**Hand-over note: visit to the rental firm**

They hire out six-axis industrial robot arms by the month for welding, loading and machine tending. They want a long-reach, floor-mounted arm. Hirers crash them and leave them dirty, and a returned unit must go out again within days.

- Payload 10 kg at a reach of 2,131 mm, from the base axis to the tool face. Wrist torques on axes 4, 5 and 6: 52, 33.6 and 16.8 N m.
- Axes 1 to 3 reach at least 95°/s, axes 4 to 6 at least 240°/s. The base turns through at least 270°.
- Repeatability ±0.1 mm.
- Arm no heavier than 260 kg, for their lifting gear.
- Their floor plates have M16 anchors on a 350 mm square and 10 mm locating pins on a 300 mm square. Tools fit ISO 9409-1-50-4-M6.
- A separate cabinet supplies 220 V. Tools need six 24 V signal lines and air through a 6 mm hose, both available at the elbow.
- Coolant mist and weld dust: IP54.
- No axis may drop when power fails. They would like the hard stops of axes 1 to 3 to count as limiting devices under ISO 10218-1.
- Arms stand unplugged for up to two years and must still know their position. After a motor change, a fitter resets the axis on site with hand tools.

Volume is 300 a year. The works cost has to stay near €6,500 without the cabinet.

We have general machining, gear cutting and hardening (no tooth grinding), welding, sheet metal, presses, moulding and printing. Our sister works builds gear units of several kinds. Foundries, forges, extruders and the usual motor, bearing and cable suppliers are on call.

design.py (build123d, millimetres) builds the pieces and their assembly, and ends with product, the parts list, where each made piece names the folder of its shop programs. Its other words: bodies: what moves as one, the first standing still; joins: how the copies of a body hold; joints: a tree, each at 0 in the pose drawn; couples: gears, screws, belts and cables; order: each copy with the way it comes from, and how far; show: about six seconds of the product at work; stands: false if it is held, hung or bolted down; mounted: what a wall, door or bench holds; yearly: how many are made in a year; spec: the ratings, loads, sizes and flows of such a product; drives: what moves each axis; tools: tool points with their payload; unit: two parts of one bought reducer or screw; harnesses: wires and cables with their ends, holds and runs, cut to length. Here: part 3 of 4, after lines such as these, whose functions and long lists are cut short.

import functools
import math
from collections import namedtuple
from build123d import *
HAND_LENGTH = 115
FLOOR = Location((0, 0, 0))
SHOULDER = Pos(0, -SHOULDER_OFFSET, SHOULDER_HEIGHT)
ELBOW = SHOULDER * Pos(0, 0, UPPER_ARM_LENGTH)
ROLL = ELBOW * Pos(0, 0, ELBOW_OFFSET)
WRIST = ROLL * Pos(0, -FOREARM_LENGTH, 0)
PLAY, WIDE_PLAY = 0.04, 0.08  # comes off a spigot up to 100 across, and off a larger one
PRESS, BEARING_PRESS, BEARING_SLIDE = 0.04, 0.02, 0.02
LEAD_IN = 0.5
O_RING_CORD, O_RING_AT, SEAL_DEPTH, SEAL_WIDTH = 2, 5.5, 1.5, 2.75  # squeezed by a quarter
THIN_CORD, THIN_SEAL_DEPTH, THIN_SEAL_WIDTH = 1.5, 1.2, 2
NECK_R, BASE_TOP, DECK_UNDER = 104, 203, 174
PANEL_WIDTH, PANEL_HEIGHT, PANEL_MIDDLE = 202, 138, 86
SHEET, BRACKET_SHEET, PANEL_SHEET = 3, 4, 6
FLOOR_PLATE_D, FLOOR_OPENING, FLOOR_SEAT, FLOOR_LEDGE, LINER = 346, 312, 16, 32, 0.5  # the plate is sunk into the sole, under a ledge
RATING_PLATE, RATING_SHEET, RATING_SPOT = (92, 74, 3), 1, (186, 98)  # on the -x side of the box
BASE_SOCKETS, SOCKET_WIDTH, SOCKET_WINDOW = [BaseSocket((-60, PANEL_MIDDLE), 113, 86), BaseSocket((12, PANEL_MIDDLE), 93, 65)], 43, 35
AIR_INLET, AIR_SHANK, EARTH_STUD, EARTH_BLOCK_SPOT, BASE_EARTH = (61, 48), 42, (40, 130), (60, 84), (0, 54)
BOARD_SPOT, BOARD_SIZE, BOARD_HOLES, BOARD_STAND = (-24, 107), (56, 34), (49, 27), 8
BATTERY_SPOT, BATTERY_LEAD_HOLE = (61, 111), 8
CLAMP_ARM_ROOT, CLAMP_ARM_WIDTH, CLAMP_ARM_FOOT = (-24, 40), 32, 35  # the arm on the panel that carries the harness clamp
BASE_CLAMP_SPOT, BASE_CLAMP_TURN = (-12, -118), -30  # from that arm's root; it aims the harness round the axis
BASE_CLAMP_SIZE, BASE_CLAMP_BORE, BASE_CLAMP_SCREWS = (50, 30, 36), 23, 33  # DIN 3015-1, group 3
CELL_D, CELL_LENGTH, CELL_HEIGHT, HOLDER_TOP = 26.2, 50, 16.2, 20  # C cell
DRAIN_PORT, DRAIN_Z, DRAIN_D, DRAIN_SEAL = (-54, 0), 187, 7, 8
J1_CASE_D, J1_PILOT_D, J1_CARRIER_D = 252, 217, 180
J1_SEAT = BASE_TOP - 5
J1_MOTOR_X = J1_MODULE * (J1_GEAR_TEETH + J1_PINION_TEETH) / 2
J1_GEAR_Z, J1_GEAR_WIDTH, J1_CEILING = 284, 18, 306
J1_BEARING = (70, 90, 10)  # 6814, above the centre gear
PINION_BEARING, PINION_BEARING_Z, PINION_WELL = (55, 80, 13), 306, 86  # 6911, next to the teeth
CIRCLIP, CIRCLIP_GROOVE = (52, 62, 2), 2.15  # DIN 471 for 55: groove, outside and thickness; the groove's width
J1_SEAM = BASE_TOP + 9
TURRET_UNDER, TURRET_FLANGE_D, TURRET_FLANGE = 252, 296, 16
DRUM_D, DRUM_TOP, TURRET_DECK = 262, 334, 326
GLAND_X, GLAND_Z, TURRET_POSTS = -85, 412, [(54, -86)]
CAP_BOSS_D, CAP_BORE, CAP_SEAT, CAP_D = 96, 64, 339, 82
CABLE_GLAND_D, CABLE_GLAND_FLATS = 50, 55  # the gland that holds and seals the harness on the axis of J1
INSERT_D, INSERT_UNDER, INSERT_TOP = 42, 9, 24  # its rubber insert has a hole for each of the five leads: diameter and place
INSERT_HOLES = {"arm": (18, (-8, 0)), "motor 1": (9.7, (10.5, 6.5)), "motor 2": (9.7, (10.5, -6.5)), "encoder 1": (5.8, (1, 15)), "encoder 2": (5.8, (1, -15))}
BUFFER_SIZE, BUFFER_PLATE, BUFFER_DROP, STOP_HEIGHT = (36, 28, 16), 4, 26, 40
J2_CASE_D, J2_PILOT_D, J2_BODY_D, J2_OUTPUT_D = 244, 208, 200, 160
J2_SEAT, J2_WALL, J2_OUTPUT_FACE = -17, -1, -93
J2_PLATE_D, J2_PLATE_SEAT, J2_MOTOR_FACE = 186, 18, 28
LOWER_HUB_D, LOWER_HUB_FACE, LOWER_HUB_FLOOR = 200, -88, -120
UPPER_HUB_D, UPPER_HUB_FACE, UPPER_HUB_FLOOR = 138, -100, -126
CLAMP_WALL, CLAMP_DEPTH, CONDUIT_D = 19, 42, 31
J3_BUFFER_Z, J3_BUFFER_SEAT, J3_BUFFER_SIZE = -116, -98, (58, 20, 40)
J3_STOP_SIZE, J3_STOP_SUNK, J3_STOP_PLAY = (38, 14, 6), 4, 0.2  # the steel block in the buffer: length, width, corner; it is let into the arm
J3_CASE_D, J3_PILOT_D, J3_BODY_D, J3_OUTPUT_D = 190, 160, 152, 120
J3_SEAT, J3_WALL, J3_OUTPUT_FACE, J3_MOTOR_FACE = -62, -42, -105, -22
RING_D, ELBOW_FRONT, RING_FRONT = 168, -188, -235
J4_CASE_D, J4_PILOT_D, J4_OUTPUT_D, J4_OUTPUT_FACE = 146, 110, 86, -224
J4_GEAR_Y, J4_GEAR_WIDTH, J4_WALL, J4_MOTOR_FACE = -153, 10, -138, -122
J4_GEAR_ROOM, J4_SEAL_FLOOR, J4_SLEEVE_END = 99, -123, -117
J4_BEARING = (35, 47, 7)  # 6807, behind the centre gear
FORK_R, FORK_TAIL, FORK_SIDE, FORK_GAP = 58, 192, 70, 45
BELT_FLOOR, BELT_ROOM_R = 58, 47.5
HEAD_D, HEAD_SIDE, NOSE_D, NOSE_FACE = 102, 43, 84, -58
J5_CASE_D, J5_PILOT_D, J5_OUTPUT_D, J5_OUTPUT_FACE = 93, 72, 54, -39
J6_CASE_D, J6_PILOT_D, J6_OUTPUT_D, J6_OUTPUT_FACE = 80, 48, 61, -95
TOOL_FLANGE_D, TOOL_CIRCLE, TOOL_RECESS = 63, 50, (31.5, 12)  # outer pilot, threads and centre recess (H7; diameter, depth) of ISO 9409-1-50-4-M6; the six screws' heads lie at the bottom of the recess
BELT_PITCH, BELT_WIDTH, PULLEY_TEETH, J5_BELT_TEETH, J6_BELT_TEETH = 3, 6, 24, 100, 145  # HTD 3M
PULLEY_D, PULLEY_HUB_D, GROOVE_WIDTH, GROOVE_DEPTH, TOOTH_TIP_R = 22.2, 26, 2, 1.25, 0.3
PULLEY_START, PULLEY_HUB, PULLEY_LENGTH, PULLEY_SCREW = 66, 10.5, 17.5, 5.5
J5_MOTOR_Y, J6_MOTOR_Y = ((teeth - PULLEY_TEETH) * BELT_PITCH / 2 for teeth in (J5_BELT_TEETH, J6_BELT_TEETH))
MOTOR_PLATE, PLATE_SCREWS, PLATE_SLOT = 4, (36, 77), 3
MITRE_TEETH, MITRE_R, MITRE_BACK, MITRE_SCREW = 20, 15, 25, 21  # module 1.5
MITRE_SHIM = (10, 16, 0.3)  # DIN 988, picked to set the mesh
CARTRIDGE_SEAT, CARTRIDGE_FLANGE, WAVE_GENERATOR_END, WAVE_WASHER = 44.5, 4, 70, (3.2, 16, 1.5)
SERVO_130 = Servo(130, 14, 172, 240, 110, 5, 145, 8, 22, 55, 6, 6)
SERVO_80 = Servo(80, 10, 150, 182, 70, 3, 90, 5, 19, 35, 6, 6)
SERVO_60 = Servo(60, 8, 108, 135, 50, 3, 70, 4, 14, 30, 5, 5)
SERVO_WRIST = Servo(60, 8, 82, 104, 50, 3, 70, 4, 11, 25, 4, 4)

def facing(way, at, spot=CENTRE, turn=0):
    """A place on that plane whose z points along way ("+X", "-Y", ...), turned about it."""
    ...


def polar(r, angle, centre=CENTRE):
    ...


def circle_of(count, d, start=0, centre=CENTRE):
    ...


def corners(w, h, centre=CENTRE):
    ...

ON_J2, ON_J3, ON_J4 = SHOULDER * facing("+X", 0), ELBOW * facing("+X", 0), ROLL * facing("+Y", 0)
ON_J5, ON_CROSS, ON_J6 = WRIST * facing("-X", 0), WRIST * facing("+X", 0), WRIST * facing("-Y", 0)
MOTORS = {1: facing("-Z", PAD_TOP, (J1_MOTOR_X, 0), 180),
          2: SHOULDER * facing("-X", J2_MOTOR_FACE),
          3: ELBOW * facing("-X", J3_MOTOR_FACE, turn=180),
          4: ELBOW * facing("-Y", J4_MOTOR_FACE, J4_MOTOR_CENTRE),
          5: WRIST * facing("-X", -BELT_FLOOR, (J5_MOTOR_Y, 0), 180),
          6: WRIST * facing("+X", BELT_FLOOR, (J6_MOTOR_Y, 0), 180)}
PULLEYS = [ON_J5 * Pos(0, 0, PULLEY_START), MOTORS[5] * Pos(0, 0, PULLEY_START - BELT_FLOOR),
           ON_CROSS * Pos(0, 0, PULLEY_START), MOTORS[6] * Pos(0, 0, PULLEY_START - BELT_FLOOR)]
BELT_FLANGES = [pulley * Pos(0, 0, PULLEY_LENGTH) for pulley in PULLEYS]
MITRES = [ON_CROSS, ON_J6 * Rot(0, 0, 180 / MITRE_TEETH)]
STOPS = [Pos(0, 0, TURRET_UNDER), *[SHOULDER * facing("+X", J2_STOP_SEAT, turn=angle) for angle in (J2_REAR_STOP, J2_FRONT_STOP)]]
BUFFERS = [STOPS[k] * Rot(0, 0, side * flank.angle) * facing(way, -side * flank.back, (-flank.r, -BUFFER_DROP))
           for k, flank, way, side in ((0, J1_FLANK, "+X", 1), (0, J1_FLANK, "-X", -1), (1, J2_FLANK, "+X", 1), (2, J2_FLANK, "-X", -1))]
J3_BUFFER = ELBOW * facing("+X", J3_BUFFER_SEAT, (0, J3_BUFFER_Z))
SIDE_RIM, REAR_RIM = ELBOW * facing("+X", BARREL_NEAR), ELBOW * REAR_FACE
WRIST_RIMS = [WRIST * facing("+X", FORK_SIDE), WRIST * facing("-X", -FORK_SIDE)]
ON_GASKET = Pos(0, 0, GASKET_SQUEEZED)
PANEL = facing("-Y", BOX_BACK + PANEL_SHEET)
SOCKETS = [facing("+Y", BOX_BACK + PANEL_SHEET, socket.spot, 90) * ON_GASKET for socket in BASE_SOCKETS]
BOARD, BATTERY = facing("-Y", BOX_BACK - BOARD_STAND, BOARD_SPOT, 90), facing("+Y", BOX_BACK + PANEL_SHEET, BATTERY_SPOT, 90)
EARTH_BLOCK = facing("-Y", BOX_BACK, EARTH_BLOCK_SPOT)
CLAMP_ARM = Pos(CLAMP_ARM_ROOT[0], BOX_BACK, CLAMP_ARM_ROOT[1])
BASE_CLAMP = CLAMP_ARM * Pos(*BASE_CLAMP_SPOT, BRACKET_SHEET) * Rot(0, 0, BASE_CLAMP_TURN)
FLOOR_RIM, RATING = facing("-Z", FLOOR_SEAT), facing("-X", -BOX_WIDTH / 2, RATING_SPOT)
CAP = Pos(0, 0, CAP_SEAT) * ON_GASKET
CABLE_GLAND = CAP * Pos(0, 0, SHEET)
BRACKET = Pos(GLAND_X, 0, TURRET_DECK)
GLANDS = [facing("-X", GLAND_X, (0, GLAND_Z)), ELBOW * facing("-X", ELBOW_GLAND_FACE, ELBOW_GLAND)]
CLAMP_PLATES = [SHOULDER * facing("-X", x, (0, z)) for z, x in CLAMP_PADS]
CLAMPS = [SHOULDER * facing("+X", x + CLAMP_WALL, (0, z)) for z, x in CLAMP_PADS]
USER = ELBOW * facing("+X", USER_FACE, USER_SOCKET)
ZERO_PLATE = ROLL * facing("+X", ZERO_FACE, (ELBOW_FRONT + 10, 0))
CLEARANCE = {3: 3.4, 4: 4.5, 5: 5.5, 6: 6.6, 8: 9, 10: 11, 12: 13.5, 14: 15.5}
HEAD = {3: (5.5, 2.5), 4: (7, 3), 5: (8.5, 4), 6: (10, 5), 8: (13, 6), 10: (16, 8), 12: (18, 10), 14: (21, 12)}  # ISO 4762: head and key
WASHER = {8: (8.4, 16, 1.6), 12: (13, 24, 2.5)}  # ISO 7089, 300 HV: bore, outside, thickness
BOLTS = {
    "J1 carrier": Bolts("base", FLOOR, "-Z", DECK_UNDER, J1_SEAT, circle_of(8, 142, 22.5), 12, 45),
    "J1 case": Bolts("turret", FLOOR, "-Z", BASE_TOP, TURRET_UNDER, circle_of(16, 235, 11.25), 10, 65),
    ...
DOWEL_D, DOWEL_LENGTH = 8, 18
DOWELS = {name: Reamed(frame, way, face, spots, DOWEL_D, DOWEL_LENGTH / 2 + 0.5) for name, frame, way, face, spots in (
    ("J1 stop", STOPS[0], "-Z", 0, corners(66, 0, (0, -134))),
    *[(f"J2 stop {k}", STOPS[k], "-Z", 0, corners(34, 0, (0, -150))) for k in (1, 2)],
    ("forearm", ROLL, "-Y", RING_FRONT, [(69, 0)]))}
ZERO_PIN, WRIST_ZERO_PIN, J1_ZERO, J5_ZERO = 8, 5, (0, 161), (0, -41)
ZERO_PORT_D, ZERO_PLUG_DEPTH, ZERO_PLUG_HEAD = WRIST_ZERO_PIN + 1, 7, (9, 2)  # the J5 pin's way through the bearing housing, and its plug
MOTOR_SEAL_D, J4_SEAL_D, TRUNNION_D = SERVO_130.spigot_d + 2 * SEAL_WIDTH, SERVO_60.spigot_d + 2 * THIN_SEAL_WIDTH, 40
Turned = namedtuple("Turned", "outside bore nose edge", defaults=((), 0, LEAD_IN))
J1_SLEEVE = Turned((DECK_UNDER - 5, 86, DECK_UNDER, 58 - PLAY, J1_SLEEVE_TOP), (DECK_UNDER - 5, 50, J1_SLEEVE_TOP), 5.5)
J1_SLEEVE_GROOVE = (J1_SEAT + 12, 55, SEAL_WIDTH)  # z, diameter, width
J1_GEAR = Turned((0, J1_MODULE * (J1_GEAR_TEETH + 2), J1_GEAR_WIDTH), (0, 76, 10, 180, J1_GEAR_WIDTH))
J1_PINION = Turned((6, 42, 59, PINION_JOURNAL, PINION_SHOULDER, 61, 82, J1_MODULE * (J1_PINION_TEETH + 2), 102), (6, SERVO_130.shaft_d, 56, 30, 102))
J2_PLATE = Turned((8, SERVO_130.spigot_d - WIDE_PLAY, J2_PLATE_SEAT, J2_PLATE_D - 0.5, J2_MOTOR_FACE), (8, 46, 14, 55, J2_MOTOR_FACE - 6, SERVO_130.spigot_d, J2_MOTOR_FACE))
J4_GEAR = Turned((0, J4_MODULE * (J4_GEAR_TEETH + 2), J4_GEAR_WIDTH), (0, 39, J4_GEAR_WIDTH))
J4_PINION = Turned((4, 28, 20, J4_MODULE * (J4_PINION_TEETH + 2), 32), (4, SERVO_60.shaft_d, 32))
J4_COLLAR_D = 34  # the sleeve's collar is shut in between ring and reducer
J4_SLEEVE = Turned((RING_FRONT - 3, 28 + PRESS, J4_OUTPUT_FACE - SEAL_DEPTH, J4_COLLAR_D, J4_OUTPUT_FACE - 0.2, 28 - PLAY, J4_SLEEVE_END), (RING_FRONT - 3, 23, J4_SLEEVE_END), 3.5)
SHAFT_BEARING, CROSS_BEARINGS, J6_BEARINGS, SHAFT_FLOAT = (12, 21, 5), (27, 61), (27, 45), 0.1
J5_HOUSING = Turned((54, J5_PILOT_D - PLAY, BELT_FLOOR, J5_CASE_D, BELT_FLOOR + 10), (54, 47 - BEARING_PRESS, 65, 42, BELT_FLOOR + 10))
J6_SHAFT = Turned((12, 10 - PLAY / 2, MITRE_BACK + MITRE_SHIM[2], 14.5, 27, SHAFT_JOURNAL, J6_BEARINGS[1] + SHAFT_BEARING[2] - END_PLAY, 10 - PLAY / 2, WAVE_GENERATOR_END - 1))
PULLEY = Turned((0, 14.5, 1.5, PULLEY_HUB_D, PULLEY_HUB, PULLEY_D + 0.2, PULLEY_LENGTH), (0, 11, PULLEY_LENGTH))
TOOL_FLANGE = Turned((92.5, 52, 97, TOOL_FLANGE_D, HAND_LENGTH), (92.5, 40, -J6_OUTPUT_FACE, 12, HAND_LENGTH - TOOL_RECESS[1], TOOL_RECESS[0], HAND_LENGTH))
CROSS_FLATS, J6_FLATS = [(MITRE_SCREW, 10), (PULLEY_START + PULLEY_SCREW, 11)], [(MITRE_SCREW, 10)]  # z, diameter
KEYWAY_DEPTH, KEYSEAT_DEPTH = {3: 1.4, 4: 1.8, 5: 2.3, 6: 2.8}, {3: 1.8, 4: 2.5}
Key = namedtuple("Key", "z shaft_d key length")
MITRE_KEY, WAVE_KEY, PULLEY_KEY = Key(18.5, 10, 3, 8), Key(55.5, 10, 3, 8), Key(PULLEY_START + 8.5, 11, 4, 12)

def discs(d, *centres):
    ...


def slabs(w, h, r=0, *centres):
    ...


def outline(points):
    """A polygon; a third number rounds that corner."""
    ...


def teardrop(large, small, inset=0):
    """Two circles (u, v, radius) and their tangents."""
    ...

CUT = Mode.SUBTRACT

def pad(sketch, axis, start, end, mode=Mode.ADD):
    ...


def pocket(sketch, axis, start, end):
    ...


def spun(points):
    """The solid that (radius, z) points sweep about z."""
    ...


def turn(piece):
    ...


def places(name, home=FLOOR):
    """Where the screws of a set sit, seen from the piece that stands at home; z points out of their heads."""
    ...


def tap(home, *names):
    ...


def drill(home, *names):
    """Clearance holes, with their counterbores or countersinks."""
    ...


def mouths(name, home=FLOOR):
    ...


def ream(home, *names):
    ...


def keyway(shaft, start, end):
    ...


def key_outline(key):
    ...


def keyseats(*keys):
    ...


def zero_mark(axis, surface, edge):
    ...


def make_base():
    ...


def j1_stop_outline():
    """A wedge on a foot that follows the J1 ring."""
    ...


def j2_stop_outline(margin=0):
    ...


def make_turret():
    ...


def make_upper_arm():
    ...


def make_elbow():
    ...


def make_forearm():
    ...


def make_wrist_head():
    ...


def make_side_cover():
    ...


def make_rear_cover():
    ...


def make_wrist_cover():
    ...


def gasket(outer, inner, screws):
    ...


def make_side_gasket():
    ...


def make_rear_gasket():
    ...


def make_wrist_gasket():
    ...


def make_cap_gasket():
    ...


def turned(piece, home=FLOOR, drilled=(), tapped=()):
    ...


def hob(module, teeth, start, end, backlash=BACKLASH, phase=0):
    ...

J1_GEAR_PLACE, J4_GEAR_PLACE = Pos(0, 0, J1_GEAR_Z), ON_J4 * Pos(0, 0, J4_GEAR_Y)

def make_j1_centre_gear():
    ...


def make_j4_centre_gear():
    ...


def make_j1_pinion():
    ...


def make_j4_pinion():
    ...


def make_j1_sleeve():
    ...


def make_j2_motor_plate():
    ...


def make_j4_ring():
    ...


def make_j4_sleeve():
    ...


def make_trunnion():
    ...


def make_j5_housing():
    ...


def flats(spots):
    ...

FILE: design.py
def make_j6_shaft():
    with BuildPart() as part:
        turn(J6_SHAFT)
        flats(J6_FLATS)
        keyseats(MITRE_KEY, WAVE_KEY)
        tap(MITRES[1], "wave generator")
    return part.part


def pulley_teeth():
    with BuildSketch() as sketch:
        Circle(PULLEY_D / 2)
        with PolarLocations(PULLEY_D / 2 + GROOVE_DEPTH, PULLEY_TEETH):
            SlotOverall(4 * GROOVE_DEPTH, GROOVE_WIDTH, mode=CUT)
        offset(amount=-TOOTH_TIP_R)
        offset(amount=TOOTH_TIP_R)
    return sketch.sketch


def make_pulley():
    with BuildPart() as part:
        turn(PULLEY)
        pocket(discs(PULLEY_HUB_D).cut(pulley_teeth()), "Z", PULLEY_HUB, PULLEY_LENGTH)
        keyway(PULLEY_KEY, 0, PULLEY_LENGTH)
        tap(PULLEYS[0], "pulley 1")
    return part.part


TOOL_DOWEL = (6, 8)  # diameter, depth


def make_tool_flange():
    with BuildPart() as part:
        turn(TOOL_FLANGE)
        drill(ON_J6, "tool flange")
        tap(ON_J6, "tool")
        zero_mark("Y", TOOL_FLANGE_D / 2, TOOL_FLANGE.outside[2])
        pocket(discs(TOOL_DOWEL[0], (0, TOOL_CIRCLE / 2)), "Z", HAND_LENGTH - TOOL_DOWEL[1], HAND_LENGTH)
    return part.part


# ================================================================ stops
def make_j2_stop_block():
    with BuildPart() as part:
        pad(j2_stop_outline(), "Z", -STOP_HEIGHT, 0)
        drill(STOPS[1], "J2 stop 1")
        ream(STOPS[1], "J2 stop 1 mate")
        tap(STOPS[1], "buffer 3")
        tap(STOPS[2], "buffer 4")
    return part.part


def make_j1_stop_block():
    with BuildPart() as part:
        pad(j1_stop_outline(), "Z", -STOP_HEIGHT, 0)
        drill(STOPS[0], "J1 stop")
        ream(STOPS[0], "J1 stop mate")
        tap(STOPS[0], "buffer 1", "buffer 2")
    return part.part


def j3_stop_outline(less=0):
    length, width, r = J3_STOP_SIZE
    return slabs(length - J3_STOP_PLAY - less, width - J3_STOP_PLAY - less, r)


def make_j3_stop_block():
    with BuildPart() as part:
        pad(j3_stop_outline(), "Z", -J3_STOP_SUNK, J3_BUFFER_SIZE[2])
        drill(J3_BUFFER, "J3 buffer")
    return part.part


BUFFER_CORNER, BUFFER_HOLE, J3_BUFFER_GRIP = 3, 9.5, 0.4


def buffer(size, holes):
    w, h, tall = size
    with BuildPart() as part:
        pad(slabs(w, h, BUFFER_CORNER), "Z", 0, tall)
        pocket(holes, "Z", 0, tall)
    return part.part


def make_buffer():
    """A pad that is bonded to its steel plate; the screws lie flush in the plate, so that nothing hard stands in its stroke."""
    return buffer(BUFFER_SIZE, discs(BUFFER_HOLE, *BOLTS["buffer 1"].spots))


def buffer_plate_blank():
    return slabs(*BUFFER_SIZE[:2], BUFFER_CORNER)


def make_buffer_plate():
    with BuildPart() as part:
        pad(buffer_plate_blank(), "Z", 0, BUFFER_PLATE)
        drill(BUFFERS[0], "buffer 1")
    return part.part


def make_j3_buffer():
    """A sleeve with thick ends, stretched over its block and kept on by the screws' washers."""
    return buffer(J3_BUFFER_SIZE, j3_stop_outline(J3_BUFFER_GRIP))


# ================================================================ sheet metal
def motor_plate_blank():
    with BuildSketch() as sketch:
        Rectangle(60, 88)
        chamfer(sketch.vertices(), 8.5)
        Circle(SERVO_WRIST.spigot_d / 2 + 0.25, mode=CUT)
        with Locations(*corners(*PLATE_SCREWS)):
            SlotCenterToCenter(PLATE_SLOT, CLEARANCE[4], mode=CUT)
    return sketch.sketch


def make_motor_plate():
    with BuildPart() as part:
        pad(motor_plate_blank(), "Z", 0, MOTOR_PLATE)
        tap(MOTORS[5], "J5 motor")
    return part.part


PANEL_THREADS = ("socket 1", "socket 2", "battery", "battery cover", "standoffs", "earth stud", "earth block", "clamp arm")


def panel_outline():
    return slabs(PANEL_WIDTH, PANEL_HEIGHT, 7, (0, PANEL_MIDDLE))


def panel_blank():
    with BuildSketch() as sketch:
        add(panel_outline())
        add([slabs(SOCKET_WINDOW, socket.window, 2, socket.spot) for socket in BASE_SOCKETS], mode=CUT)
        add(discs(BATTERY_LEAD_HOLE, BATTERY_SPOT), mode=CUT)
        add(discs(CLEARANCE[5], *BOLTS["panel"].spots), mode=CUT)
        add(discs(14.5, AIR_INLET), mode=CUT)
    return sketch.sketch


def make_connector_panel():
    with BuildPart() as part:
        pad(panel_blank(), "Z", 0, PANEL_SHEET)
        tap(PANEL, *PANEL_THREADS)
    return part.part


def make_floor_plate():
    with BuildPart() as part:
        pad(discs(FLOOR_PLATE_D), "Z", 0, SHEET)
        drill(FLOOR_RIM * ON_GASKET, "floor plate")
    return part.part


def make_floor_liner():  # the harness loop glides on it, insulated from the plate
    with BuildPart() as part:
        pad(discs(FLOOR_OPENING - 2), "Z", 0, LINER)
    return part.part


def make_rating_plate():
    with BuildPart() as part:
        pad(slabs(*RATING_PLATE), "Z", 0, RATING_SHEET)
        drill(RATING, "rating plate")
    return part.part


def clamp_arm_outline():
    """The flat part, from the bend to the head under the clamp."""
    with BuildSketch() as sketch:
        add(outline([(side * CLAMP_ARM_WIDTH / 2, y) for side, y in ((-1, -2 * BRACKET_SHEET), (1, -2 * BRACKET_SHEET), (0.5, BASE_CLAMP_SPOT[1]), (-1.5, BASE_CLAMP_SPOT[1]))]))
        add(Pos(BASE_CLAMP_SPOT) * Rot(0, 0, BASE_CLAMP_TURN) * slabs(BASE_CLAMP_SIZE[0] + 4, BASE_CLAMP_SIZE[1] + 2, 4))
    return sketch.sketch


def make_clamp_arm():
    t = BRACKET_SHEET
    with BuildPart() as part:
        pad(clamp_arm_outline(), "Z", 0, t)
        bend = discs(4 * t, (-2 * t, 2 * t)).cut(discs(2 * t, (-2 * t, 2 * t))) & slabs(2 * t, 2 * t, 0, (-t, t))
        pad(bend, "X", -CLAMP_ARM_WIDTH / 2, CLAMP_ARM_WIDTH / 2)
        pad(slabs(CLAMP_ARM_WIDTH, t, 0, (0, -t / 2)), "Z", 2 * t, CLAMP_ARM_FOOT)
        drill(CLAMP_ARM, "clamp arm")
        tap(CLAMP_ARM, "base clamp")
    return part.part


BRACKET_WIDTH, BRACKET_FOOT, BRACKET_EYE = 76, 32, 36
BRACKET_HEIGHT = GLAND_Z - TURRET_DECK + BRACKET_WIDTH / 2


def make_gland_bracket():
    t = BRACKET_SHEET
    with BuildPart() as part:
        pad(outline([(0, 0, 2 * t), (BRACKET_FOOT, 0), (BRACKET_FOOT, t), (t, t, t), (t, BRACKET_HEIGHT), (0, BRACKET_HEIGHT)]), "Y", -BRACKET_WIDTH / 2, BRACKET_WIDTH / 2)
        pocket(discs(BRACKET_EYE, (0, GLAND_Z - TURRET_DECK)), "X", 0, t)
        drill(BRACKET, "bracket")
        tap(BRACKET, "gland 1")
    return part.part


def make_harness_cap():
    with BuildPart() as part:
        pad(discs(CAP_D), "Z", 0, SHEET)
        pocket(discs(CABLE_GLAND_D + 0.5), "Z", 0, SHEET)
        drill(CAP, "cap")
    return part.part


def make_clamp_plate():
    with BuildPart() as part:
        pad(slabs(50, 22, 10), "Z", 0, SHEET)
        drill(CLAMP_PLATES[0], "clamp 1")
    return part.part


BELT_FLANGE_D = 28


def make_belt_flange():  # keeps the belt on its pulley, and the pulley on its shaft
    with BuildPart() as part:
        pad(discs(BELT_FLANGE_D), "Z", 0, SHEET)
        drill(BELT_FLANGES[0], "belt flange 1")
    return part.part


def zero_plate_blank():
    return slabs(16, 32, 2).cut(slabs(16, 3, 0, (-6, 0)))


def make_zero_plate():
    with BuildPart() as part:
        pad(zero_plate_blank(), "Z", 0, SHEET)
        drill(ZERO_PLATE, "zero plate")
    return part.part


def make_battery_board():
    with BuildPart() as part:
        pad(slabs(*BOARD_SIZE), "Z", 0, 1.6)
        pocket(discs(3.2, *corners(*BOARD_HOLES)), "Z", 0, 1.6)
    return part.part


# ================================================================ bought: motors
# The M23 and M12 sockets stand straight out of the 130 frame: z, side and top of the block, height of the mouth, thread.
# Their angled plugs: diameter, how far the nut goes on, height of the knee over the mouth, length of the tail, and its turn on J1 and on J2
MotorSocket = namedtuple("MotorSocket", "z side top mouth thread plug_d depth knee tail turns")
POWER_SOCKET = MotorSocket(-141, 38, 90, 107, 23, 28, 12, 32, 54, {1: -25, 2: -50})
ENCODER_SOCKET = MotorSocket(-224, 26, 68, 80, 12, 15, 9, 20, 34, {1: -35, 2: -35})


def play(d):
    return PLAY if d <= 100 else WIDE_PLAY


def lead_blocks(servo):
    """Where power and encoder plugs sit on a small motor."""
    return [(0, servo.side / 2 + 6.5, z) for z in (24 - servo.body, 11 - servo.length)]


def make_servo(servo):
    half, screws, scale = servo.side / 2, circle_of(4, servo.circle, 45), servo.side / SERVO_130.side
    with BuildPart() as part:
        pad(slabs(servo.side - 2, servo.side - 2, 3), "Z", -servo.body, 0)
        if servo is SERVO_130:
            pad(slabs(servo.side - 4, servo.side - 4, 3), "Z", -servo.body - 16, 0)
            revolve(Plane.XZ * outline([(0, -servo.length), (39, -servo.length, 2), (47, 9 - servo.length, 6), (49, -servo.body), (0, -servo.body)]), Axis.Z)
            pocket(discs(110).cut(discs(93)), "Z", 28 - servo.length, 29 - servo.length)  # the encoder cap's seam
            pad(discs(8.5, *circle_of(4, 114, 45)), "Z", -servo.body - 21, 0)  # the brake housing's screws
            pocket(Sketch([Pos(spot) * hexagon(4) for spot in circle_of(4, 114, 45)]), "Z", -servo.body - 21, -servo.body - 18)
            pocket(discs(9, *circle_of(8, 97, 22.5)), "Z", -servo.length, -servo.body - 16)
            for angle in (0, 90, 180, 270):
                pocket(Rot(0, 0, angle) * slabs(3.5, 8, 0, *[(u, half) for u in (-33, -26, -19, 19, 26, 33)]), "Z", 3 - servo.body, -servo.flange)
            for socket in (POWER_SOCKET, ENCODER_SOCKET):
                pad(slabs(socket.side, socket.side, 3, (0, socket.z)), "Y", 30, socket.top)
                pad(discs(socket.plug_d + 2, (0, socket.z)), "Y", socket.top, socket.mouth - socket.depth)
                pad(discs(socket.thread, (0, socket.z)), "Y", socket.top, socket.mouth)
        else:
            pad(slabs(servo.side - 6, servo.side - 6, 8), "Z", -servo.length, 0)
            pad(slabs(14, 17, 2, *[(0, z) for _, _, z in lead_blocks(servo)]), "Y", 0, half + 12)
        for angle in (45, 135, 225, 315):
            r = HEAD[servo.screw][0] / 2 + 2 * scale
            pocket(Rot(0, 0, angle) * teardrop((servo.circle / 2 + 30 * scale, 0, r + 20 * scale), (servo.circle / 2, 0, r)), "Z", -servo.length, 0)
        pad(slabs(servo.side, servo.side, 5 + 5 * (servo is SERVO_130)), "Z", -servo.flange, 0)
        pad(discs(servo.spigot_d - play(servo.spigot_d)), "Z", 0, servo.spigot)
        pocket(discs(CLEARANCE[servo.screw], *screws), "Z", -servo.flange, 0)
        pocket(discs(servo.shaft_d + 3.1), "Z", -40.1, servo.spigot)
    return part.part


def make_motor_plug(socket):
    r, bore, nut, gland = socket.plug_d / 2, socket.thread / 2, socket.knee / 4, 0.7 * socket.tail
    with BuildPart() as part:
        add(spun([(bore, -socket.depth), (r, -socket.depth), (r, nut), (r - 2, nut + 1), (r - 2, socket.knee), (0, socket.knee), (0, 0.5), (bore, 0.5)]))
        with Locations((0, 0, socket.knee)):
            knee = Box(2 * r - 1, 2 * r - 1, 2 * r - 1, mode=Mode.PRIVATE)
        add(knee.solid().fillet(r / 2, knee.edges().filter_by_position(Axis.Z, socket.knee - 1, socket.knee + r).filter_by_position(Axis.X, -r, 1)))
        add(facing("+X", 0, (0, socket.knee)) * spun([(0, 0), (r - 2, 0), (r - 2, gland - 1), (r - 1, gland), (r - 1, socket.tail - 2), (r - 3, socket.tail), (0, socket.tail)]))
    return part.part


def plug_place(socket, number=None):
    """The socket's mouth, on the motor of that axis or on the bare motor."""
    return MOTORS.get(number, FLOOR) * facing("+Y", socket.mouth, (0, socket.z), socket.turns.get(number, 0))


def fitted_key(key):
    """The key that a bought shaft comes with."""
    pad(slabs(key.key - PLAY / 2, key.length, key.key / 2 - 0.1, (0, key.z)), "X", 0, key.shaft_d / 2 + KEYWAY_DEPTH[key.key] - 0.3)


def make_servo_shaft(servo):
    shoulder = PULLEY_START - BELT_FLOOR if servo is SERVO_WRIST else servo.spigot + 1
    with BuildPart() as part:
        turn(Turned((-40, servo.shaft_d + 3, shoulder, servo.shaft_d - PLAY / 2, servo.shaft)))
        fitted_key(Key((servo.shaft + shoulder) / 2, servo.shaft_d, servo.key, servo.shaft - shoulder - 5))
        if servo is SERVO_WRIST:
            flats([(shoulder + PULLEY_SCREW, servo.shaft_d)])
        pocket(discs(servo.end_screw), "Z", servo.shaft - 16, servo.shaft)
    return part.part


# ================================================================ bought: reducers, each as case, output and input
# They are finished units of the robot maker's own series, supplied with the pilots and bolt circles drawn here; other makers' units don't bolt on.
def unit(points, home=FLOOR, drilled=(), tapped=()):
    with BuildPart() as part:
        revolve(Plane.XZ * outline(points), Axis.Z)
        if drilled:
            drill(home, *drilled)
        if tapped:
            tap(home, *tapped)
    return part.part


J2_FACE_SEAL, J3_FACE_SEAL = 58, 44  # bores of the O-rings between the outputs and the arm


def face_groove(bore, z):
    inner, outer = ((bore + O_RING_CORD + side * SEAL_WIDTH) / 2 for side in (-1, 1))
    return [(inner, z), (inner, z + SEAL_DEPTH), (outer, z + SEAL_DEPTH), (outer, z)]


def spigot(d, start, end, sealed=False):
    r, middle = (d - play(d)) / 2, start + O_RING_AT
    root, low, high = d / 2 - SEAL_DEPTH, middle - SEAL_WIDTH / 2, middle + SEAL_WIDTH / 2
    groove = [(r, low), (root, low), (root, high), (r, high)]
    return [(r, start), *groove, (r, end - 1), (r - 0.5, end)] if sealed else [(r, start), (r, end)]


def journal(bearing, shoulder):
    """The k5 seat of an inner ring, with its lead-in."""
    r, end = (bearing[0] + BEARING_PRESS / 2) / 2, shoulder + bearing[2]
    return [(r, shoulder), (r, end - LEAD_IN), (r - LEAD_IN, end)]


def make_j1_reducer_case():
    r = J1_CASE_D / 2
    return unit([(96, BASE_TOP + 2), (107, BASE_TOP + 2), (107, BASE_TOP), (r, BASE_TOP), (r, J1_SEAM - 0.6), (r - 0.6, J1_SEAM), (r, J1_SEAM + 0.6), (r, TURRET_UNDER),
                 *spigot(J1_PILOT_D, TURRET_UNDER, 262, True), (96, 262)], drilled=["J1 case"])


def make_j1_reducer_carrier():
    with BuildPart() as part:
        add(unit([(30, J1_SEAT), *spigot(J1_CARRIER_D, J1_SEAT, BASE_TOP + 2), (95.95, BASE_TOP + 2), (95.95, 260), (41, 260), (41, 228), (29.15, 228), (29.15, J1_SEAT + 2)], tapped=["J1 carrier"]))
        pocket(discs(DRAIN_D, DRAIN_PORT), "Z", J1_SEAT, 260)
        pocket(discs(DRAIN_SEAL + 2 * O_RING_CORD + 0.2, DRAIN_PORT), "Z", J1_SEAT, J1_SEAT + SEAL_DEPTH)
    return part.part


def make_j1_reducer_input():  # supplied as a separate part, like the input gears
    return unit([(30, 230), (40.5, 230), (40.5, J1_GEAR_Z - 12), (54, J1_GEAR_Z - 12), (54, J1_GEAR_Z), *spigot(J1_GEAR.bore[1], J1_GEAR_Z, J1_CEILING),
                 *journal(J1_BEARING, J1_CEILING), (30, J1_CEILING + J1_BEARING[2])], tapped=["J1 gear"])


def make_j2_reducer_case():
    back, flange = LOWER_HUB_FACE + 2, BOLTS["J2 case"].seat
    return unit([(82, back), (J2_BODY_D / 2, back), (J2_BODY_D / 2, flange), (J2_CASE_D / 2, flange), (J2_CASE_D / 2, J2_SEAT),
                 *spigot(J2_PILOT_D, J2_SEAT, J2_WALL - 2, True), (82, J2_WALL - 2)], ON_J2, ["J2 case"])


def make_j2_reducer_output():
    back = LOWER_HUB_FACE + 2
    return unit([(21, J2_OUTPUT_FACE), *face_groove(J2_FACE_SEAL, J2_OUTPUT_FACE), *spigot(J2_OUTPUT_D, J2_OUTPUT_FACE, back), (81.95, back), (81.95, J2_WALL - 3), (21, J2_WALL - 3)], ON_J2, tapped=["J2 output"])


def make_j3_reducer_case():
    back, flange = UPPER_HUB_FACE + 2, BOLTS["J3 case"].seat
    return unit([(62, back), (J3_BODY_D / 2, back), (J3_BODY_D / 2, flange), (J3_CASE_D / 2, flange), (J3_CASE_D / 2, J3_SEAT),
                 *spigot(J3_PILOT_D, J3_SEAT, J3_WALL - 2, True), (62, J3_WALL - 2)], ON_J3, ["J3 case"])


def make_j3_reducer_output():
    back = UPPER_HUB_FACE + 2
    return unit([(16, J3_OUTPUT_FACE), *face_groove(J3_FACE_SEAL, J3_OUTPUT_FACE), *spigot(J3_OUTPUT_D, J3_OUTPUT_FACE, back), (61.95, back), (61.95, J3_WALL - 3), (16, J3_WALL - 3)], ON_J3, tapped=["J3 output"])


def make_input_gear(servo, d, length, module):
    with BuildPart() as part:
        turn(Turned((servo.spigot + 1, d, servo.shaft + 6, 16 * module, length), (servo.spigot + 1, servo.shaft_d, servo.shaft + 1, CLEARANCE[servo.end_screw], length)))
        keyway(servo, 0, servo.shaft + 1)
        hob(module, 14, length - 16, length)
    return part.part


def make_j4_reducer_case():
    flange = BOLTS["J4 case"].seat
    return unit([(45, -218), (58, -218), (58, flange), (J4_CASE_D / 2, flange), (J4_CASE_D / 2, ELBOW_FRONT), *spigot(J4_PILOT_D, ELBOW_FRONT, -170, True), (45, -170)], ON_J4, ["J4 case"])


def make_j4_reducer_output():
    return unit([(15, J4_OUTPUT_FACE), *spigot(J4_OUTPUT_D, J4_OUTPUT_FACE, -218), (44.95, -218), (44.95, -171), (21, -171), (21, -195), (15, -195)], ON_J4, tapped=["J4 output"])


def make_j4_reducer_input():  # supplied as a separate part, like the input gears
    return unit([(14.6, -193), (20.5, -193), (20.5, J4_GEAR_Y - 7), (30, J4_GEAR_Y - 7), (30, J4_GEAR_Y), *spigot(J4_GEAR.bore[1], J4_GEAR_Y, J4_WALL),
                 *journal(J4_BEARING, J4_WALL), (14.6, J4_WALL + J4_BEARING[2])], ON_J4, tapped=["J4 gear"])


def make_j5_reducer_case():
    return unit([(28, FORK_GAP), *spigot(J5_PILOT_D, FORK_GAP, BELT_FLOOR), (J5_CASE_D / 2, BELT_FLOOR), (J5_CASE_D / 2, PULLEY_START), (7.55, PULLEY_START), (7.55, 59), (28, 59)], ON_J5, ["J5 case"])


def make_j5_reducer_output():
    return unit([(0, -J5_OUTPUT_FACE), *spigot(J5_OUTPUT_D, -J5_OUTPUT_FACE, FORK_GAP), (27.95, FORK_GAP), (27.95, 58.9), (10.5, 58.9), (10.5, 50), (0, 50)], ON_J5, tapped=["J5 output"])


def make_j5_reducer_input():
    with BuildPart() as part:
        turn(Turned((50.5, 20, 58.9, 15, PULLEY_START, 11 - PLAY / 2, 83)))
        flats(CROSS_FLATS[1:])
        fitted_key(PULLEY_KEY)
        tap(ON_J5, "belt flange 1")
    return part.part


def make_j6_reducer_case():
    return unit([(21, 52), *spigot(J6_PILOT_D, 52, -NOSE_FACE), (J6_CASE_D / 2, -NOSE_FACE), (J6_CASE_D / 2, 75), (21, 75)], ON_J6, ["J6 case"])


def make_j6_reducer_output():
    return unit([(20.3, 62), (20.95, 62), (20.95, 75.2), (J6_OUTPUT_D / 2, 75.2), (J6_OUTPUT_D / 2, 92, 1), *spigot(TOOL_FLANGE.bore[1], 92, -J6_OUTPUT_FACE),
                 (0, -J6_OUTPUT_FACE), (0, 77), (20.3, 77)], ON_J6, tapped=["tool flange"])


def make_j6_wave_generator():
    r = WAVE_KEY.shaft_d / 2
    with BuildPart() as part:
        add(unit([(r, 50), (7.25, 50), (7.25, 53), (10, 53), (10, 62), (20, 62), (20, WAVE_GENERATOR_END), (r, WAVE_GENERATOR_END)]))
        keyway(WAVE_KEY, 50, WAVE_GENERATOR_END)
    return part.part

# ================================================================ bought: gears, belts, bearings, seals
def make_mitre_gear():
    tooth = [(12.4, -1.15), (MITRE_R, -1.05), (17.3, -0.3), (17.3, 0.3), (MITRE_R, 1.05), (12.4, 1.15)]  # at the pitch circle's plane, with straight flanks
    star = [polar(math.hypot(r, w), 360 * k / MITRE_TEETH + math.degrees(math.atan2(w, r))) for k in range(MITRE_TEETH) for r, w in tooth]
    with BuildPart() as part:
        loft([Pos(0, 0, z) * outline([(u * z / MITRE_R, v * z / MITRE_R) for u, v in star]) for z in (11, 17)], ruled=True)
        add(spun([(0, 10), (20, 10), (12, 18), (0, 18)]), mode=Mode.INTERSECT)
        pad(discs(22), "Z", 17, MITRE_BACK)
        pocket(discs(10), "Z", 0, MITRE_BACK)
        keyway(MITRE_KEY, 0, MITRE_BACK)
        tap(MITRES[0], "mitre 1")
    return part.part


def make_key(key):
    with BuildPart() as part:
        pad(key_outline(key), "Z", 0, key.key)
    return part.part


def make_dowel():
    return turned(Turned((-DOWEL_LENGTH / 2, DOWEL_D + BEARING_PRESS / 2, DOWEL_LENGTH / 2)))  # m6


def make_belt(span):  # the teeth on the pulleys are left out
    r = PULLEY_D / 2
    with BuildPart() as part:
        with BuildSketch():
            add(teardrop((0, 0, r + 1.2), (span, 0, r + 1.2)))
            add(teardrop((0, 0, r), (span, 0, r)), mode=CUT)
            add(discs(1.7, *[(u, side * (r - 0.25)) for u in range(3 * BELT_PITCH, int(span) - 2 * BELT_PITCH, BELT_PITCH) for side in (-1, 1)]))
        extrude(amount=BELT_WIDTH)
    return part.part


def ring(bore, outside, width):
    with BuildPart() as part:
        pad(discs(outside), "Z", 0, width)
        pocket(discs(bore), "Z", 0, width)
    return part.part


def make_circlip():
    bore, outside, thickness = CIRCLIP
    eyes = corners(0, 10, (outside / 2 - 1, 0))
    with BuildPart() as part:
        pad(discs(outside), "Z", 0, thickness)
        pad(discs(7, *eyes), "Z", 0, thickness)
        for gap in (discs(bore), discs(2.5, *eyes), slabs(outside, 4, 0, (outside / 2, 0))):
            pocket(gap, "Z", 0, thickness)
    return part.part


def make_bearing(bore, outside, width):
    """Inner and outer ring."""
    middle = bore + 0.32 * (outside - bore)
    return ring(bore, middle, width), ring(middle + 0.4, outside, width)


def make_o_ring(bore, cord=O_RING_CORD):
    with BuildPart() as part:
        Torus((bore + cord) / 2, cord / 2)
    return part.part


O_RINGS = {**{f"J{n} O-ring": (round(d - 2 * SEAL_DEPTH), O_RING_CORD) for n, d in enumerate((J1_PILOT_D, J2_PILOT_D, J3_PILOT_D, J4_PILOT_D), 1)},
           "Motor O-ring": (SERVO_130.spigot_d, O_RING_CORD), "J4 motor O-ring": (SERVO_60.spigot_d, THIN_CORD),
           "Trunnion O-ring": (TRUNNION_D, THIN_CORD), "J6 O-ring": (J6_PILOT_D, THIN_CORD), "Drain O-ring": (DRAIN_SEAL, O_RING_CORD),
           "J1 sleeve O-ring": (J1_SLEEVE_GROOVE[1], O_RING_CORD), "J4 sleeve O-ring": (J4_COLLAR_D, O_RING_CORD),
           "J2 output O-ring": (J2_FACE_SEAL, O_RING_CORD), "J3 output O-ring": (J3_FACE_SEAL, O_RING_CORD)}
FREE_BORES = {"J1 O-ring": 210, "J2 O-ring": 200, "J3 O-ring": 154, "J4 O-ring": 105, "J1 sleeve O-ring": 54}  # these are stretched by 2 % into their grooves


def make_lip_seal(shaft, outside, width):
    r, rim = shaft / 2, outside / 2
    return unit([(r + 1, 0), (rim, 0), (rim, width), (rim - 1.5, width), (rim - 1.5, 1.5), (r + 2.5, 1.5), (r + 2.5, width - 1), (r + 0.6, width - 1), (r, width - 2), (r, width - 3)])


# ================================================================ bought: sockets and fittings
# The power socket's four modules: two with three 40 A and four 10 A contacts, one with eight of 16 A, and one with twelve for the brakes
MODULES = [14.6 * (k - 1.5) for k in range(4)]
LARGE_CONTACTS = [(u, v) for u in MODULES[:2] for v in (-10, 0, 10)]
WRIST_CONTACTS = [spot for u in MODULES[:2] for spot in corners(9, 10, (u, 0))]
ELBOW_CONTACTS = [(MODULES[2] + u, 7 * j - 10.5) for u in (-3.5, 3.5) for j in range(4)]
BRAKE_CONTACTS = [(MODULES[3] + u, 5 * j - 12.5) for j in range(6) for u in (-3, 3)]
SIGNAL_CONTACTS = [(7 * i - 21, 5 * j - 12.5) for j in range(6) for i in range(7)]
EARTH_WAYS, EARTH_BLOCK_TOP = [(6 * i - 9, 7 * j - 7) for j in range(3) for i in range(4)], 18


def make_base_socket(number, contacts):
    socket = BASE_SOCKETS[number - 1]
    with BuildPart() as part:
        pad(slabs(socket.length, SOCKET_WIDTH, 4), "Z", 0, 5)
        pad(slabs(socket.length - 20, SOCKET_WIDTH - 2, 4), "Z", 0, 29)
        pad(slabs(socket.window - 1, SOCKET_WINDOW - 1, 2), "Z", -12, 0)
        pocket(slabs(socket.window, SOCKET_WINDOW, 2), "Z", 12, 29)
        pocket(discs(2.5, *contacts), "Z", 6, 12)
        if number == 1:
            pocket(discs(4, *LARGE_CONTACTS), "Z", 4, 12)
        pad(slabs(3, 8, 0, *corners(socket.window - 10, 0)), "Z", 12, 22)  # the earth contacts, which make first and break last
        drill(SOCKETS[number - 1], f"socket {number}")
    return part.part


def make_socket_gasket(number):
    socket = BASE_SOCKETS[number - 1]
    return gasket(slabs(socket.length, SOCKET_WIDTH, 4), slabs(socket.window, SOCKET_WINDOW, 2), f"socket {number}")


def make_earth_block():
    with BuildPart() as part:
        pad(slabs(44, 24, 3), "Z", 0, 3)
        pad(slabs(27, 24, 1), "Z", 0, EARTH_BLOCK_TOP)
        pocket(discs(4, *EARTH_WAYS), "Z", EARTH_BLOCK_TOP - 1, EARTH_BLOCK_TOP)
        drill(EARTH_BLOCK, "earth block")
    return part.part


def make_cable_gland():
    r, dome, seat, top = CABLE_GLAND_D / 2, CABLE_GLAND_FLATS / 2 - 1, INSERT_D / 2, INSERT_TOP + 2
    with BuildPart() as part:
        add(unit([(r - 3, -9), (r, -9), (r, 0), (dome, 0), (dome, top, 4), (seat - 1, top), (seat - 1, INSERT_TOP), (seat, INSERT_TOP),
                  (seat, INSERT_UNDER), (seat - 1, INSERT_UNDER), (seat - 1, INSERT_UNDER - 3)]))
        for start, end in ((0, 5), (10, 20)):
            pad(nut_outline(CABLE_GLAND_FLATS).cut(discs(CABLE_GLAND_D)), "Z", start, end)
    return part.part


def make_gland_insert():  # as the dome nut squeezes it
    with BuildPart() as part:
        pad(discs(INSERT_D), "Z", INSERT_UNDER, INSERT_TOP)
        for d, spot in INSERT_HOLES.values():
            pocket(discs(d, spot), "Z", INSERT_UNDER, INSERT_TOP)
    return part.part


def make_base_clamp():  # its two halves and their steel cover are drawn as one block
    length, width, height = BASE_CLAMP_SIZE
    with BuildPart() as part:
        pad(slabs(length, width, 4), "Z", 0, height + SHEET)
        pocket(discs(BASE_CLAMP_BORE, (0, height / 2)), "Y", -width / 2, width / 2)
        drill(BASE_CLAMP, "base clamp")
    return part.part


def make_sleeve_bush(bore):  # keeps the wires off a sleeve's steel edge
    r = bore / 2 + PRESS
    return unit([(r - 2, -10, 1), (r - 0.5, -10), (r, -9), (r, 0), (r + 1.5, 0), (r + 1.5, 2), (r - 2, 2, 2)])


def make_zero_plug():  # shuts the belt room off from the fork's gap
    r, (head_d, head) = ZERO_PORT_D / 2 + 0.1, ZERO_PLUG_HEAD
    return unit([(0, -ZERO_PLUG_DEPTH), (r - 0.6, -ZERO_PLUG_DEPTH), (r, 2 - ZERO_PLUG_DEPTH), (r, 0), (head_d / 2, 0), (head_d / 2, head, 0.5), (0, head)])


def make_user_socket():
    with BuildPart() as part:
        pad(slabs(30, 30, 3), "Z", 0, 3)
        pad(discs(19), "Z", -10, 12)
        pocket(discs(15), "Z", 4, 12)
        drill(USER, "user socket")
    return part.part


def make_conduit_gland():
    return unit([(CONDUIT_D / 2, 0), (36, 0), (36, 6), (22, 6), (22, 24, 2), (CONDUIT_D / 2, 24)], GLANDS[0], ["gland 1"])


def make_conduit_clamp():  # its hinged cap and the rib that grips a corrugation are drawn as one plain block
    with BuildPart() as part:
        pad(slabs(46, CLAMP_DEPTH, 2, (0, CLAMP_DEPTH / 2)), "Y", -9, 9)
        pocket(discs(CONDUIT_D, (0, CLAMP_DEPTH / 2 + 1)), "Y", -9, 9)
        tap(CLAMPS[0], "clamp 1")
    return part.part


def make_battery():
    with BuildPart() as part:
        pad(discs(CELL_D, (0, CELL_HEIGHT)), "X", -CELL_LENGTH / 2, CELL_LENGTH / 2)
    return part.part


def make_battery_holder():
    with BuildPart() as part:
        pad(slabs(CELL_LENGTH + 6, CELL_D + 3, 2), "Z", 0, HOLDER_TOP)
        pad(discs(BATTERY_LEAD_HOLE - 0.5), "Z", -PANEL_SHEET - 1, 0)  # lines the hole for its leads
        add(make_battery(), mode=CUT)
        pocket(discs(8, *BOLTS["battery"].spots), "Z", BOLTS["battery"].seat, HOLDER_TOP)
        drill(BATTERY, "battery")
    return part.part


def hexagon(flats_apart):
    return outline(circle_of(6, flats_apart / math.cos(math.radians(30))))


def nut_outline(flats_apart):
    return hexagon(flats_apart) & discs(1.1 * flats_apart)


def make_lock_nut(d, flats_apart, height):
    with BuildPart() as part:
        pad(nut_outline(flats_apart), "Z", 0, height)
        pocket(discs(d), "Z", 0, height)
    return part.part


TIE_POST = 60


def make_fastener(kind, size, length):
    head, key = HEAD[size]
    tip = min(0.12 * size, 0.6)
    with BuildPart() as part:
        add(spun([(0, -length), (size / 2 - tip, -length), (size / 2, tip - length), (size / 2, 0), (0, 0)]))
        if kind == "Screw":
            add(spun([(0, 0), (head / 2, 0), (head / 2, 0.9 * size), (0.45 * head, size), (0, size)]))
            pocket(hexagon(key), "Z", 0.45 * size, size)
        elif kind == "Sunk screw":
            add(spun([(0, 0), (1.12 * size, 0), (size / 2, -0.62 * size), (0, -0.62 * size)]))
            pocket(hexagon(0.62 * size), "Z", -0.44 * size, 0)
        elif kind in ("Set screw", "Grease plug"):
            if kind != "Set screw":
                pad(discs(12), "Z", 0, 3)
            pocket(hexagon(size / 2), "Z", -size / 2, 3)
        elif kind == "Standoff":
            pad(hexagon(5.5), "Z", 0, BOARD_STAND)
            pocket(discs(size), "Z", 2, BOARD_STAND)
        elif kind == "Tie post":
            pad(hexagon(2 * size - 2), "Z", 0, TIE_POST)
        elif kind == "Earth stud":
            pad(hexagon(8), "Z", 0, 6)
            pad(discs(size), "Z", 0, 16)
        elif kind == "Air fitting":
            pad(discs(32), "Z", 0, 2)
            pad(hexagon(19), "Z", 0, 10)
            pad(discs(15), "Z", 0, 22)
            pocket(discs(6.2), "Z", -length, 22)
    return part.part


def piece_name(bolts):
    return f"{bolts.kind} M{bolts.size}x{bolts.length}" if "crew" in bolts.kind else bolts.kind


def fitted(piece):
    """Every copy of a fastener, in the order of BOLTS."""
    sets = [name for name, bolts in BOLTS.items() if piece_name(bolts) == piece]
    shape = make_fastener(BOLTS[sets[0]].kind, BOLTS[sets[0]].size, BOLTS[sets[0]].length)
    return [place * shape for name in sets for place in places(name)]


def screws_of(*names):
    """The names of those copies."""
    counts, found = {}, []
    for name, bolts in BOLTS.items():
        before = counts.get(piece_name(bolts), 0)
        counts[piece_name(bolts)] = before + len(bolts.spots)
        found += [f"{piece_name(bolts)}-{before + k + 1}" for k in range(len(bolts.spots)) if name in names]
    return found


if __name__ == "__main__":
    servo_130, shaft_130, wrist_servo, wrist_shaft = make_servo(SERVO_130), make_servo_shaft(SERVO_130), make_servo(SERVO_WRIST), make_servo_shaft(SERVO_WRIST)
    j1_bearing, j4_bearing, j5_bearing, shaft_bearing = make_bearing(*J1_BEARING), make_bearing(*J4_BEARING), make_bearing(30, 47, 9), make_bearing(*SHAFT_BEARING)
    stop_buffer, wrist_cover, motor_plate, pulley, mitre_gear = make_buffer(), make_wrist_cover(), make_motor_plate(), make_pulley(), make_mitre_gear()
    conduit_gland, conduit_clamp, clamp_plate = make_conduit_gland(), make_conduit_clamp(), make_clamp_plate()
    power_plug, encoder_plug, wrist_gasket = make_motor_plug(POWER_SOCKET), make_motor_plug(ENCODER_SOCKET), make_wrist_gasket()
    o_rings = {name: make_o_ring(*size) for name, size in O_RINGS.items()}
    j2_stop_block, buffer_plate, belt_flange = make_j2_stop_block(), make_buffer_plate(), make_belt_flange()
    washers, dowel, small_key = {size: ring(*sizes) for size, sizes in WASHER.items()}, make_dowel(), make_key(MITRE_KEY)
    pinion_bearing, mitre_shim = make_bearing(*PINION_BEARING), ring(*MITRE_SHIM)
    j1_bush, j4_bush = make_sleeve_bush(J1_SLEEVE.bore[1]), make_sleeve_bush(J4_SLEEVE.bore[1])
    shaft_seats = [ON_CROSS * Pos(0, 0, z) for z in CROSS_BEARINGS] + [ON_J6 * Pos(0, 0, z) for z in J6_BEARINGS]
    belt_plane = Pos(0, 0, PULLEY_START + PULLEY_HUB + 0.4)
    assembly = Compound(children=[
        FLOOR * make_base(),  # Base-1
        FLOOR * make_turret(),  # Turret-1
        SHOULDER * make_upper_arm(),  # Upper arm-1
        ELBOW * make_elbow(),  # Elbow-1
        WRIST * make_forearm(),  # Forearm-1
        WRIST * make_wrist_head(),  # Wrist head-1
        ON_J6 * make_tool_flange(),  # Tool flange-1
        SIDE_RIM * ON_GASKET * make_side_cover(),  # Side cover-1
        REAR_RIM * ON_GASKET * make_rear_cover(),  # Rear cover-1
        *[rim * ON_GASKET * wrist_cover for rim in WRIST_RIMS],  # Wrist cover
        SIDE_RIM * make_side_gasket(),  # Side gasket-1
        REAR_RIM * make_rear_gasket(),  # Rear gasket-1
        *[rim * wrist_gasket for rim in WRIST_RIMS],  # Wrist gasket
        FLOOR * make_j1_reducer_case(),  # J1 reducer case-1
        FLOOR * make_j1_reducer_carrier(),  # J1 reducer carrier-1
        FLOOR * make_j1_reducer_input(),  # J1 reducer input-1
        J1_GEAR_PLACE * make_j1_centre_gear(),  # J1 centre gear-1
        MOTORS[1] * make_j1_pinion(),  # J1 pinion-1
        MOTORS[1] * Pos(0, 0, J1_PINION.bore[2]) * ring(6.6, 28, 3),  # J1 pinion washer-1
        Pos(J1_MOTOR_X, 0, PINION_BEARING_Z) * pinion_bearing[0],  # Pinion bearing inner ring-1
        Pos(J1_MOTOR_X, 0, PINION_BEARING_Z) * pinion_bearing[1],  # Pinion bearing outer ring-1
        Pos(J1_MOTOR_X, 0, PINION_BEARING_Z + PINION_BEARING[2]) * make_circlip(),  # Pinion circlip-1
        Pos(0, 0, J1_CEILING) * j1_bearing[0],  # J1 bearing inner ring-1
        Pos(0, 0, J1_CEILING) * j1_bearing[1],  # J1 bearing outer ring-1
        FLOOR * make_j1_sleeve(),  # J1 sleeve-1
        *[facing(way, J1_SLEEVE.bore[k]) * j1_bush for way, k in (("-Z", 0), ("+Z", 2))],  # J1 sleeve bush
        CAP * make_harness_cap(),  # Harness cap-1
        Pos(0, 0, CAP_SEAT) * make_cap_gasket(),  # Cap gasket-1
        CABLE_GLAND * make_cable_gland(),  # Cable gland-1
        CABLE_GLAND * make_gland_insert(),  # Gland insert-1
        CAP * facing("-Z", 0) * make_lock_nut(CABLE_GLAND_D, CABLE_GLAND_FLATS, 5),  # Gland nut-1
        Pos(*DRAIN_PORT, J1_SEAT + SEAL_DEPTH / 2) * o_rings["Drain O-ring"],  # Drain O-ring-1
        facing("-Z", TURRET_DECK) * make_lip_seal(58 - PLAY, 80, 8),  # J1 seal-1
        Pos(0, 0, TURRET_UNDER + O_RING_AT) * o_rings["J1 O-ring"],  # J1 O-ring-1
        Pos(0, 0, J1_SLEEVE_GROOVE[0]) * o_rings["J1 sleeve O-ring"],  # J1 sleeve O-ring-1
        MOTORS[1] * Pos(0, 0, SEAL_DEPTH / 2) * o_rings["Motor O-ring"],  # Motor O-ring-1
        ON_J2 * Pos(0, 0, J2_PLATE_SEAT - SEAL_DEPTH / 2) * o_rings["Motor O-ring"],  # Motor O-ring-2
        *[MOTORS[n] * servo_130 for n in (1, 2)],  # Main motor
        *[MOTORS[n] * shaft_130 for n in (1, 2)],  # Main motor shaft
        *[plug_place(POWER_SOCKET, n) * power_plug for n in (1, 2)],  # Power plug
        *[plug_place(ENCODER_SOCKET, n) * encoder_plug for n in (1, 2)],  # Encoder plug
        STOPS[0] * make_j1_stop_block(),  # J1 stop block-1
        *[place * j2_stop_block for place in STOPS[1:]],  # J2 stop block
        *[place * buffer_plate for place in BUFFERS],  # Buffer plate
        *[place * Pos(0, 0, BUFFER_PLATE) * stop_buffer for place in BUFFERS],  # Buffer
        ON_J2 * make_j2_reducer_case(),  # J2 reducer case-1
        ON_J2 * make_j2_reducer_output(),  # J2 reducer output-1
        MOTORS[2] * make_input_gear(SERVO_130, 40, BOLTS["J2 input"].seat, 1.5),  # J2 input gear-1
        ON_J2 * make_j2_motor_plate(),  # J2 motor plate-1
        SHOULDER * facing("-X", J2_PLATE.bore[2] + 7) * make_lip_seal(40, 55, 7),  # J2 seal-1
        ON_J2 * Pos(0, 0, J2_SEAT + O_RING_AT) * o_rings["J2 O-ring"],  # J2 O-ring-1
        ON_J2 * Pos(0, 0, J2_OUTPUT_FACE + SEAL_DEPTH / 2) * o_rings["J2 output O-ring"],  # J2 output O-ring-1
        ON_J3 * make_j3_reducer_case(),  # J3 reducer case-1
        ON_J3 * make_j3_reducer_output(),  # J3 reducer output-1
        MOTORS[3] * make_input_gear(SERVO_80, 30, BOLTS["J3 input"].seat, 1.25),  # J3 input gear-1
        MOTORS[3] * make_servo(SERVO_80),  # J3 motor-1
        MOTORS[3] * make_servo_shaft(SERVO_80),  # J3 motor shaft-1
        ELBOW * facing("-X", J3_WALL + 8) * make_lip_seal(30, 45, 8),  # J3 seal-1
        ON_J3 * Pos(0, 0, J3_SEAT + O_RING_AT) * o_rings["J3 O-ring"],  # J3 O-ring-1
        ON_J3 * Pos(0, 0, J3_OUTPUT_FACE + SEAL_DEPTH / 2) * o_rings["J3 output O-ring"],  # J3 output O-ring-1
        *[place * Pos(0, 0, -WASHER[12][2]) * washers[12] for place in places("J2 output") + places("J3 output")],  # Washer M12
        *[place * Pos(0, 0, -WASHER[8][2]) * washers[8] for place in places("J3 buffer") + places("forearm")],  # Washer M8
        *[place * dowel for name in DOWELS for place in mouths(name)],  # Dowel
        J3_BUFFER * make_j3_stop_block(),  # J3 stop block-1
        J3_BUFFER * make_j3_buffer(),  # J3 buffer-1
        ON_J4 * make_j4_reducer_case(),  # J4 reducer case-1
        ON_J4 * make_j4_reducer_output(),  # J4 reducer output-1
        ON_J4 * make_j4_reducer_input(),  # J4 reducer input-1
        J4_GEAR_PLACE * make_j4_centre_gear(),  # J4 centre gear-1
        MOTORS[4] * make_j4_pinion(),  # J4 pinion-1
        MOTORS[4] * Pos(0, 0, J4_PINION.bore[2]) * ring(5.3, 20, 2),  # J4 pinion washer-1
        MOTORS[4] * make_servo(SERVO_60),  # J4 motor-1
        MOTORS[4] * make_servo_shaft(SERVO_60),  # J4 motor shaft-1
        ON_J4 * Pos(0, 0, J4_WALL) * j4_bearing[0],  # J4 bearing inner ring-1
        ON_J4 * Pos(0, 0, J4_WALL) * j4_bearing[1],  # J4 bearing outer ring-1
        ROLL * facing("-Y", J4_SEAL_FLOOR) * make_lip_seal(28 - PLAY, 42, 7),  # J4 seal-1
        ON_J4 * Pos(0, 0, ELBOW_FRONT + O_RING_AT) * o_rings["J4 O-ring"],  # J4 O-ring-1
        ON_J4 * Pos(0, 0, J4_OUTPUT_FACE - SEAL_DEPTH / 2) * o_rings["J4 sleeve O-ring"],  # J4 sleeve O-ring-1
        MOTORS[4] * Pos(0, 0, THIN_SEAL_DEPTH / 2) * o_rings["J4 motor O-ring"],  # J4 motor O-ring-1
        ON_J4 * make_j4_ring(),  # J4 ring-1
        ON_J4 * make_j4_sleeve(),  # J4 sleeve-1
        *[ON_J4 * facing(way, J4_SLEEVE.bore[k]) * j4_bush for way, k in (("-Z", 0), ("+Z", 2))],  # J4 sleeve bush
        ZERO_PLATE * make_zero_plate(),  # Zero plate-1
        *[MOTORS[n] * wrist_servo for n in (5, 6)],  # Wrist motor
        *[MOTORS[n] * wrist_shaft for n in (5, 6)],  # Wrist motor shaft
        *[MOTORS[n] * motor_plate for n in (5, 6)],  # Motor plate
        *[place * pulley for place in PULLEYS],  # Pulley
        *[place * belt_flange for place in BELT_FLANGES],  # Belt flange
        ON_J5 * belt_plane * make_belt(J5_MOTOR_Y),  # J5 belt-1
        ON_CROSS * belt_plane * make_belt(J6_MOTOR_Y),  # J6 belt-1
        ON_J5 * make_j5_reducer_case(),  # J5 reducer case-1
        ON_J5 * make_j5_reducer_output(),  # J5 reducer output-1
        ON_J5 * make_j5_reducer_input(),  # J5 reducer input-1
        ON_CROSS * make_trunnion(),  # Trunnion-1
        ON_CROSS * make_j5_housing(),  # J5 bearing housing-1
        ON_CROSS * Pos(*J5_ZERO, J5_HOUSING.outside[-1]) * make_zero_plug(),  # Zero plug-1
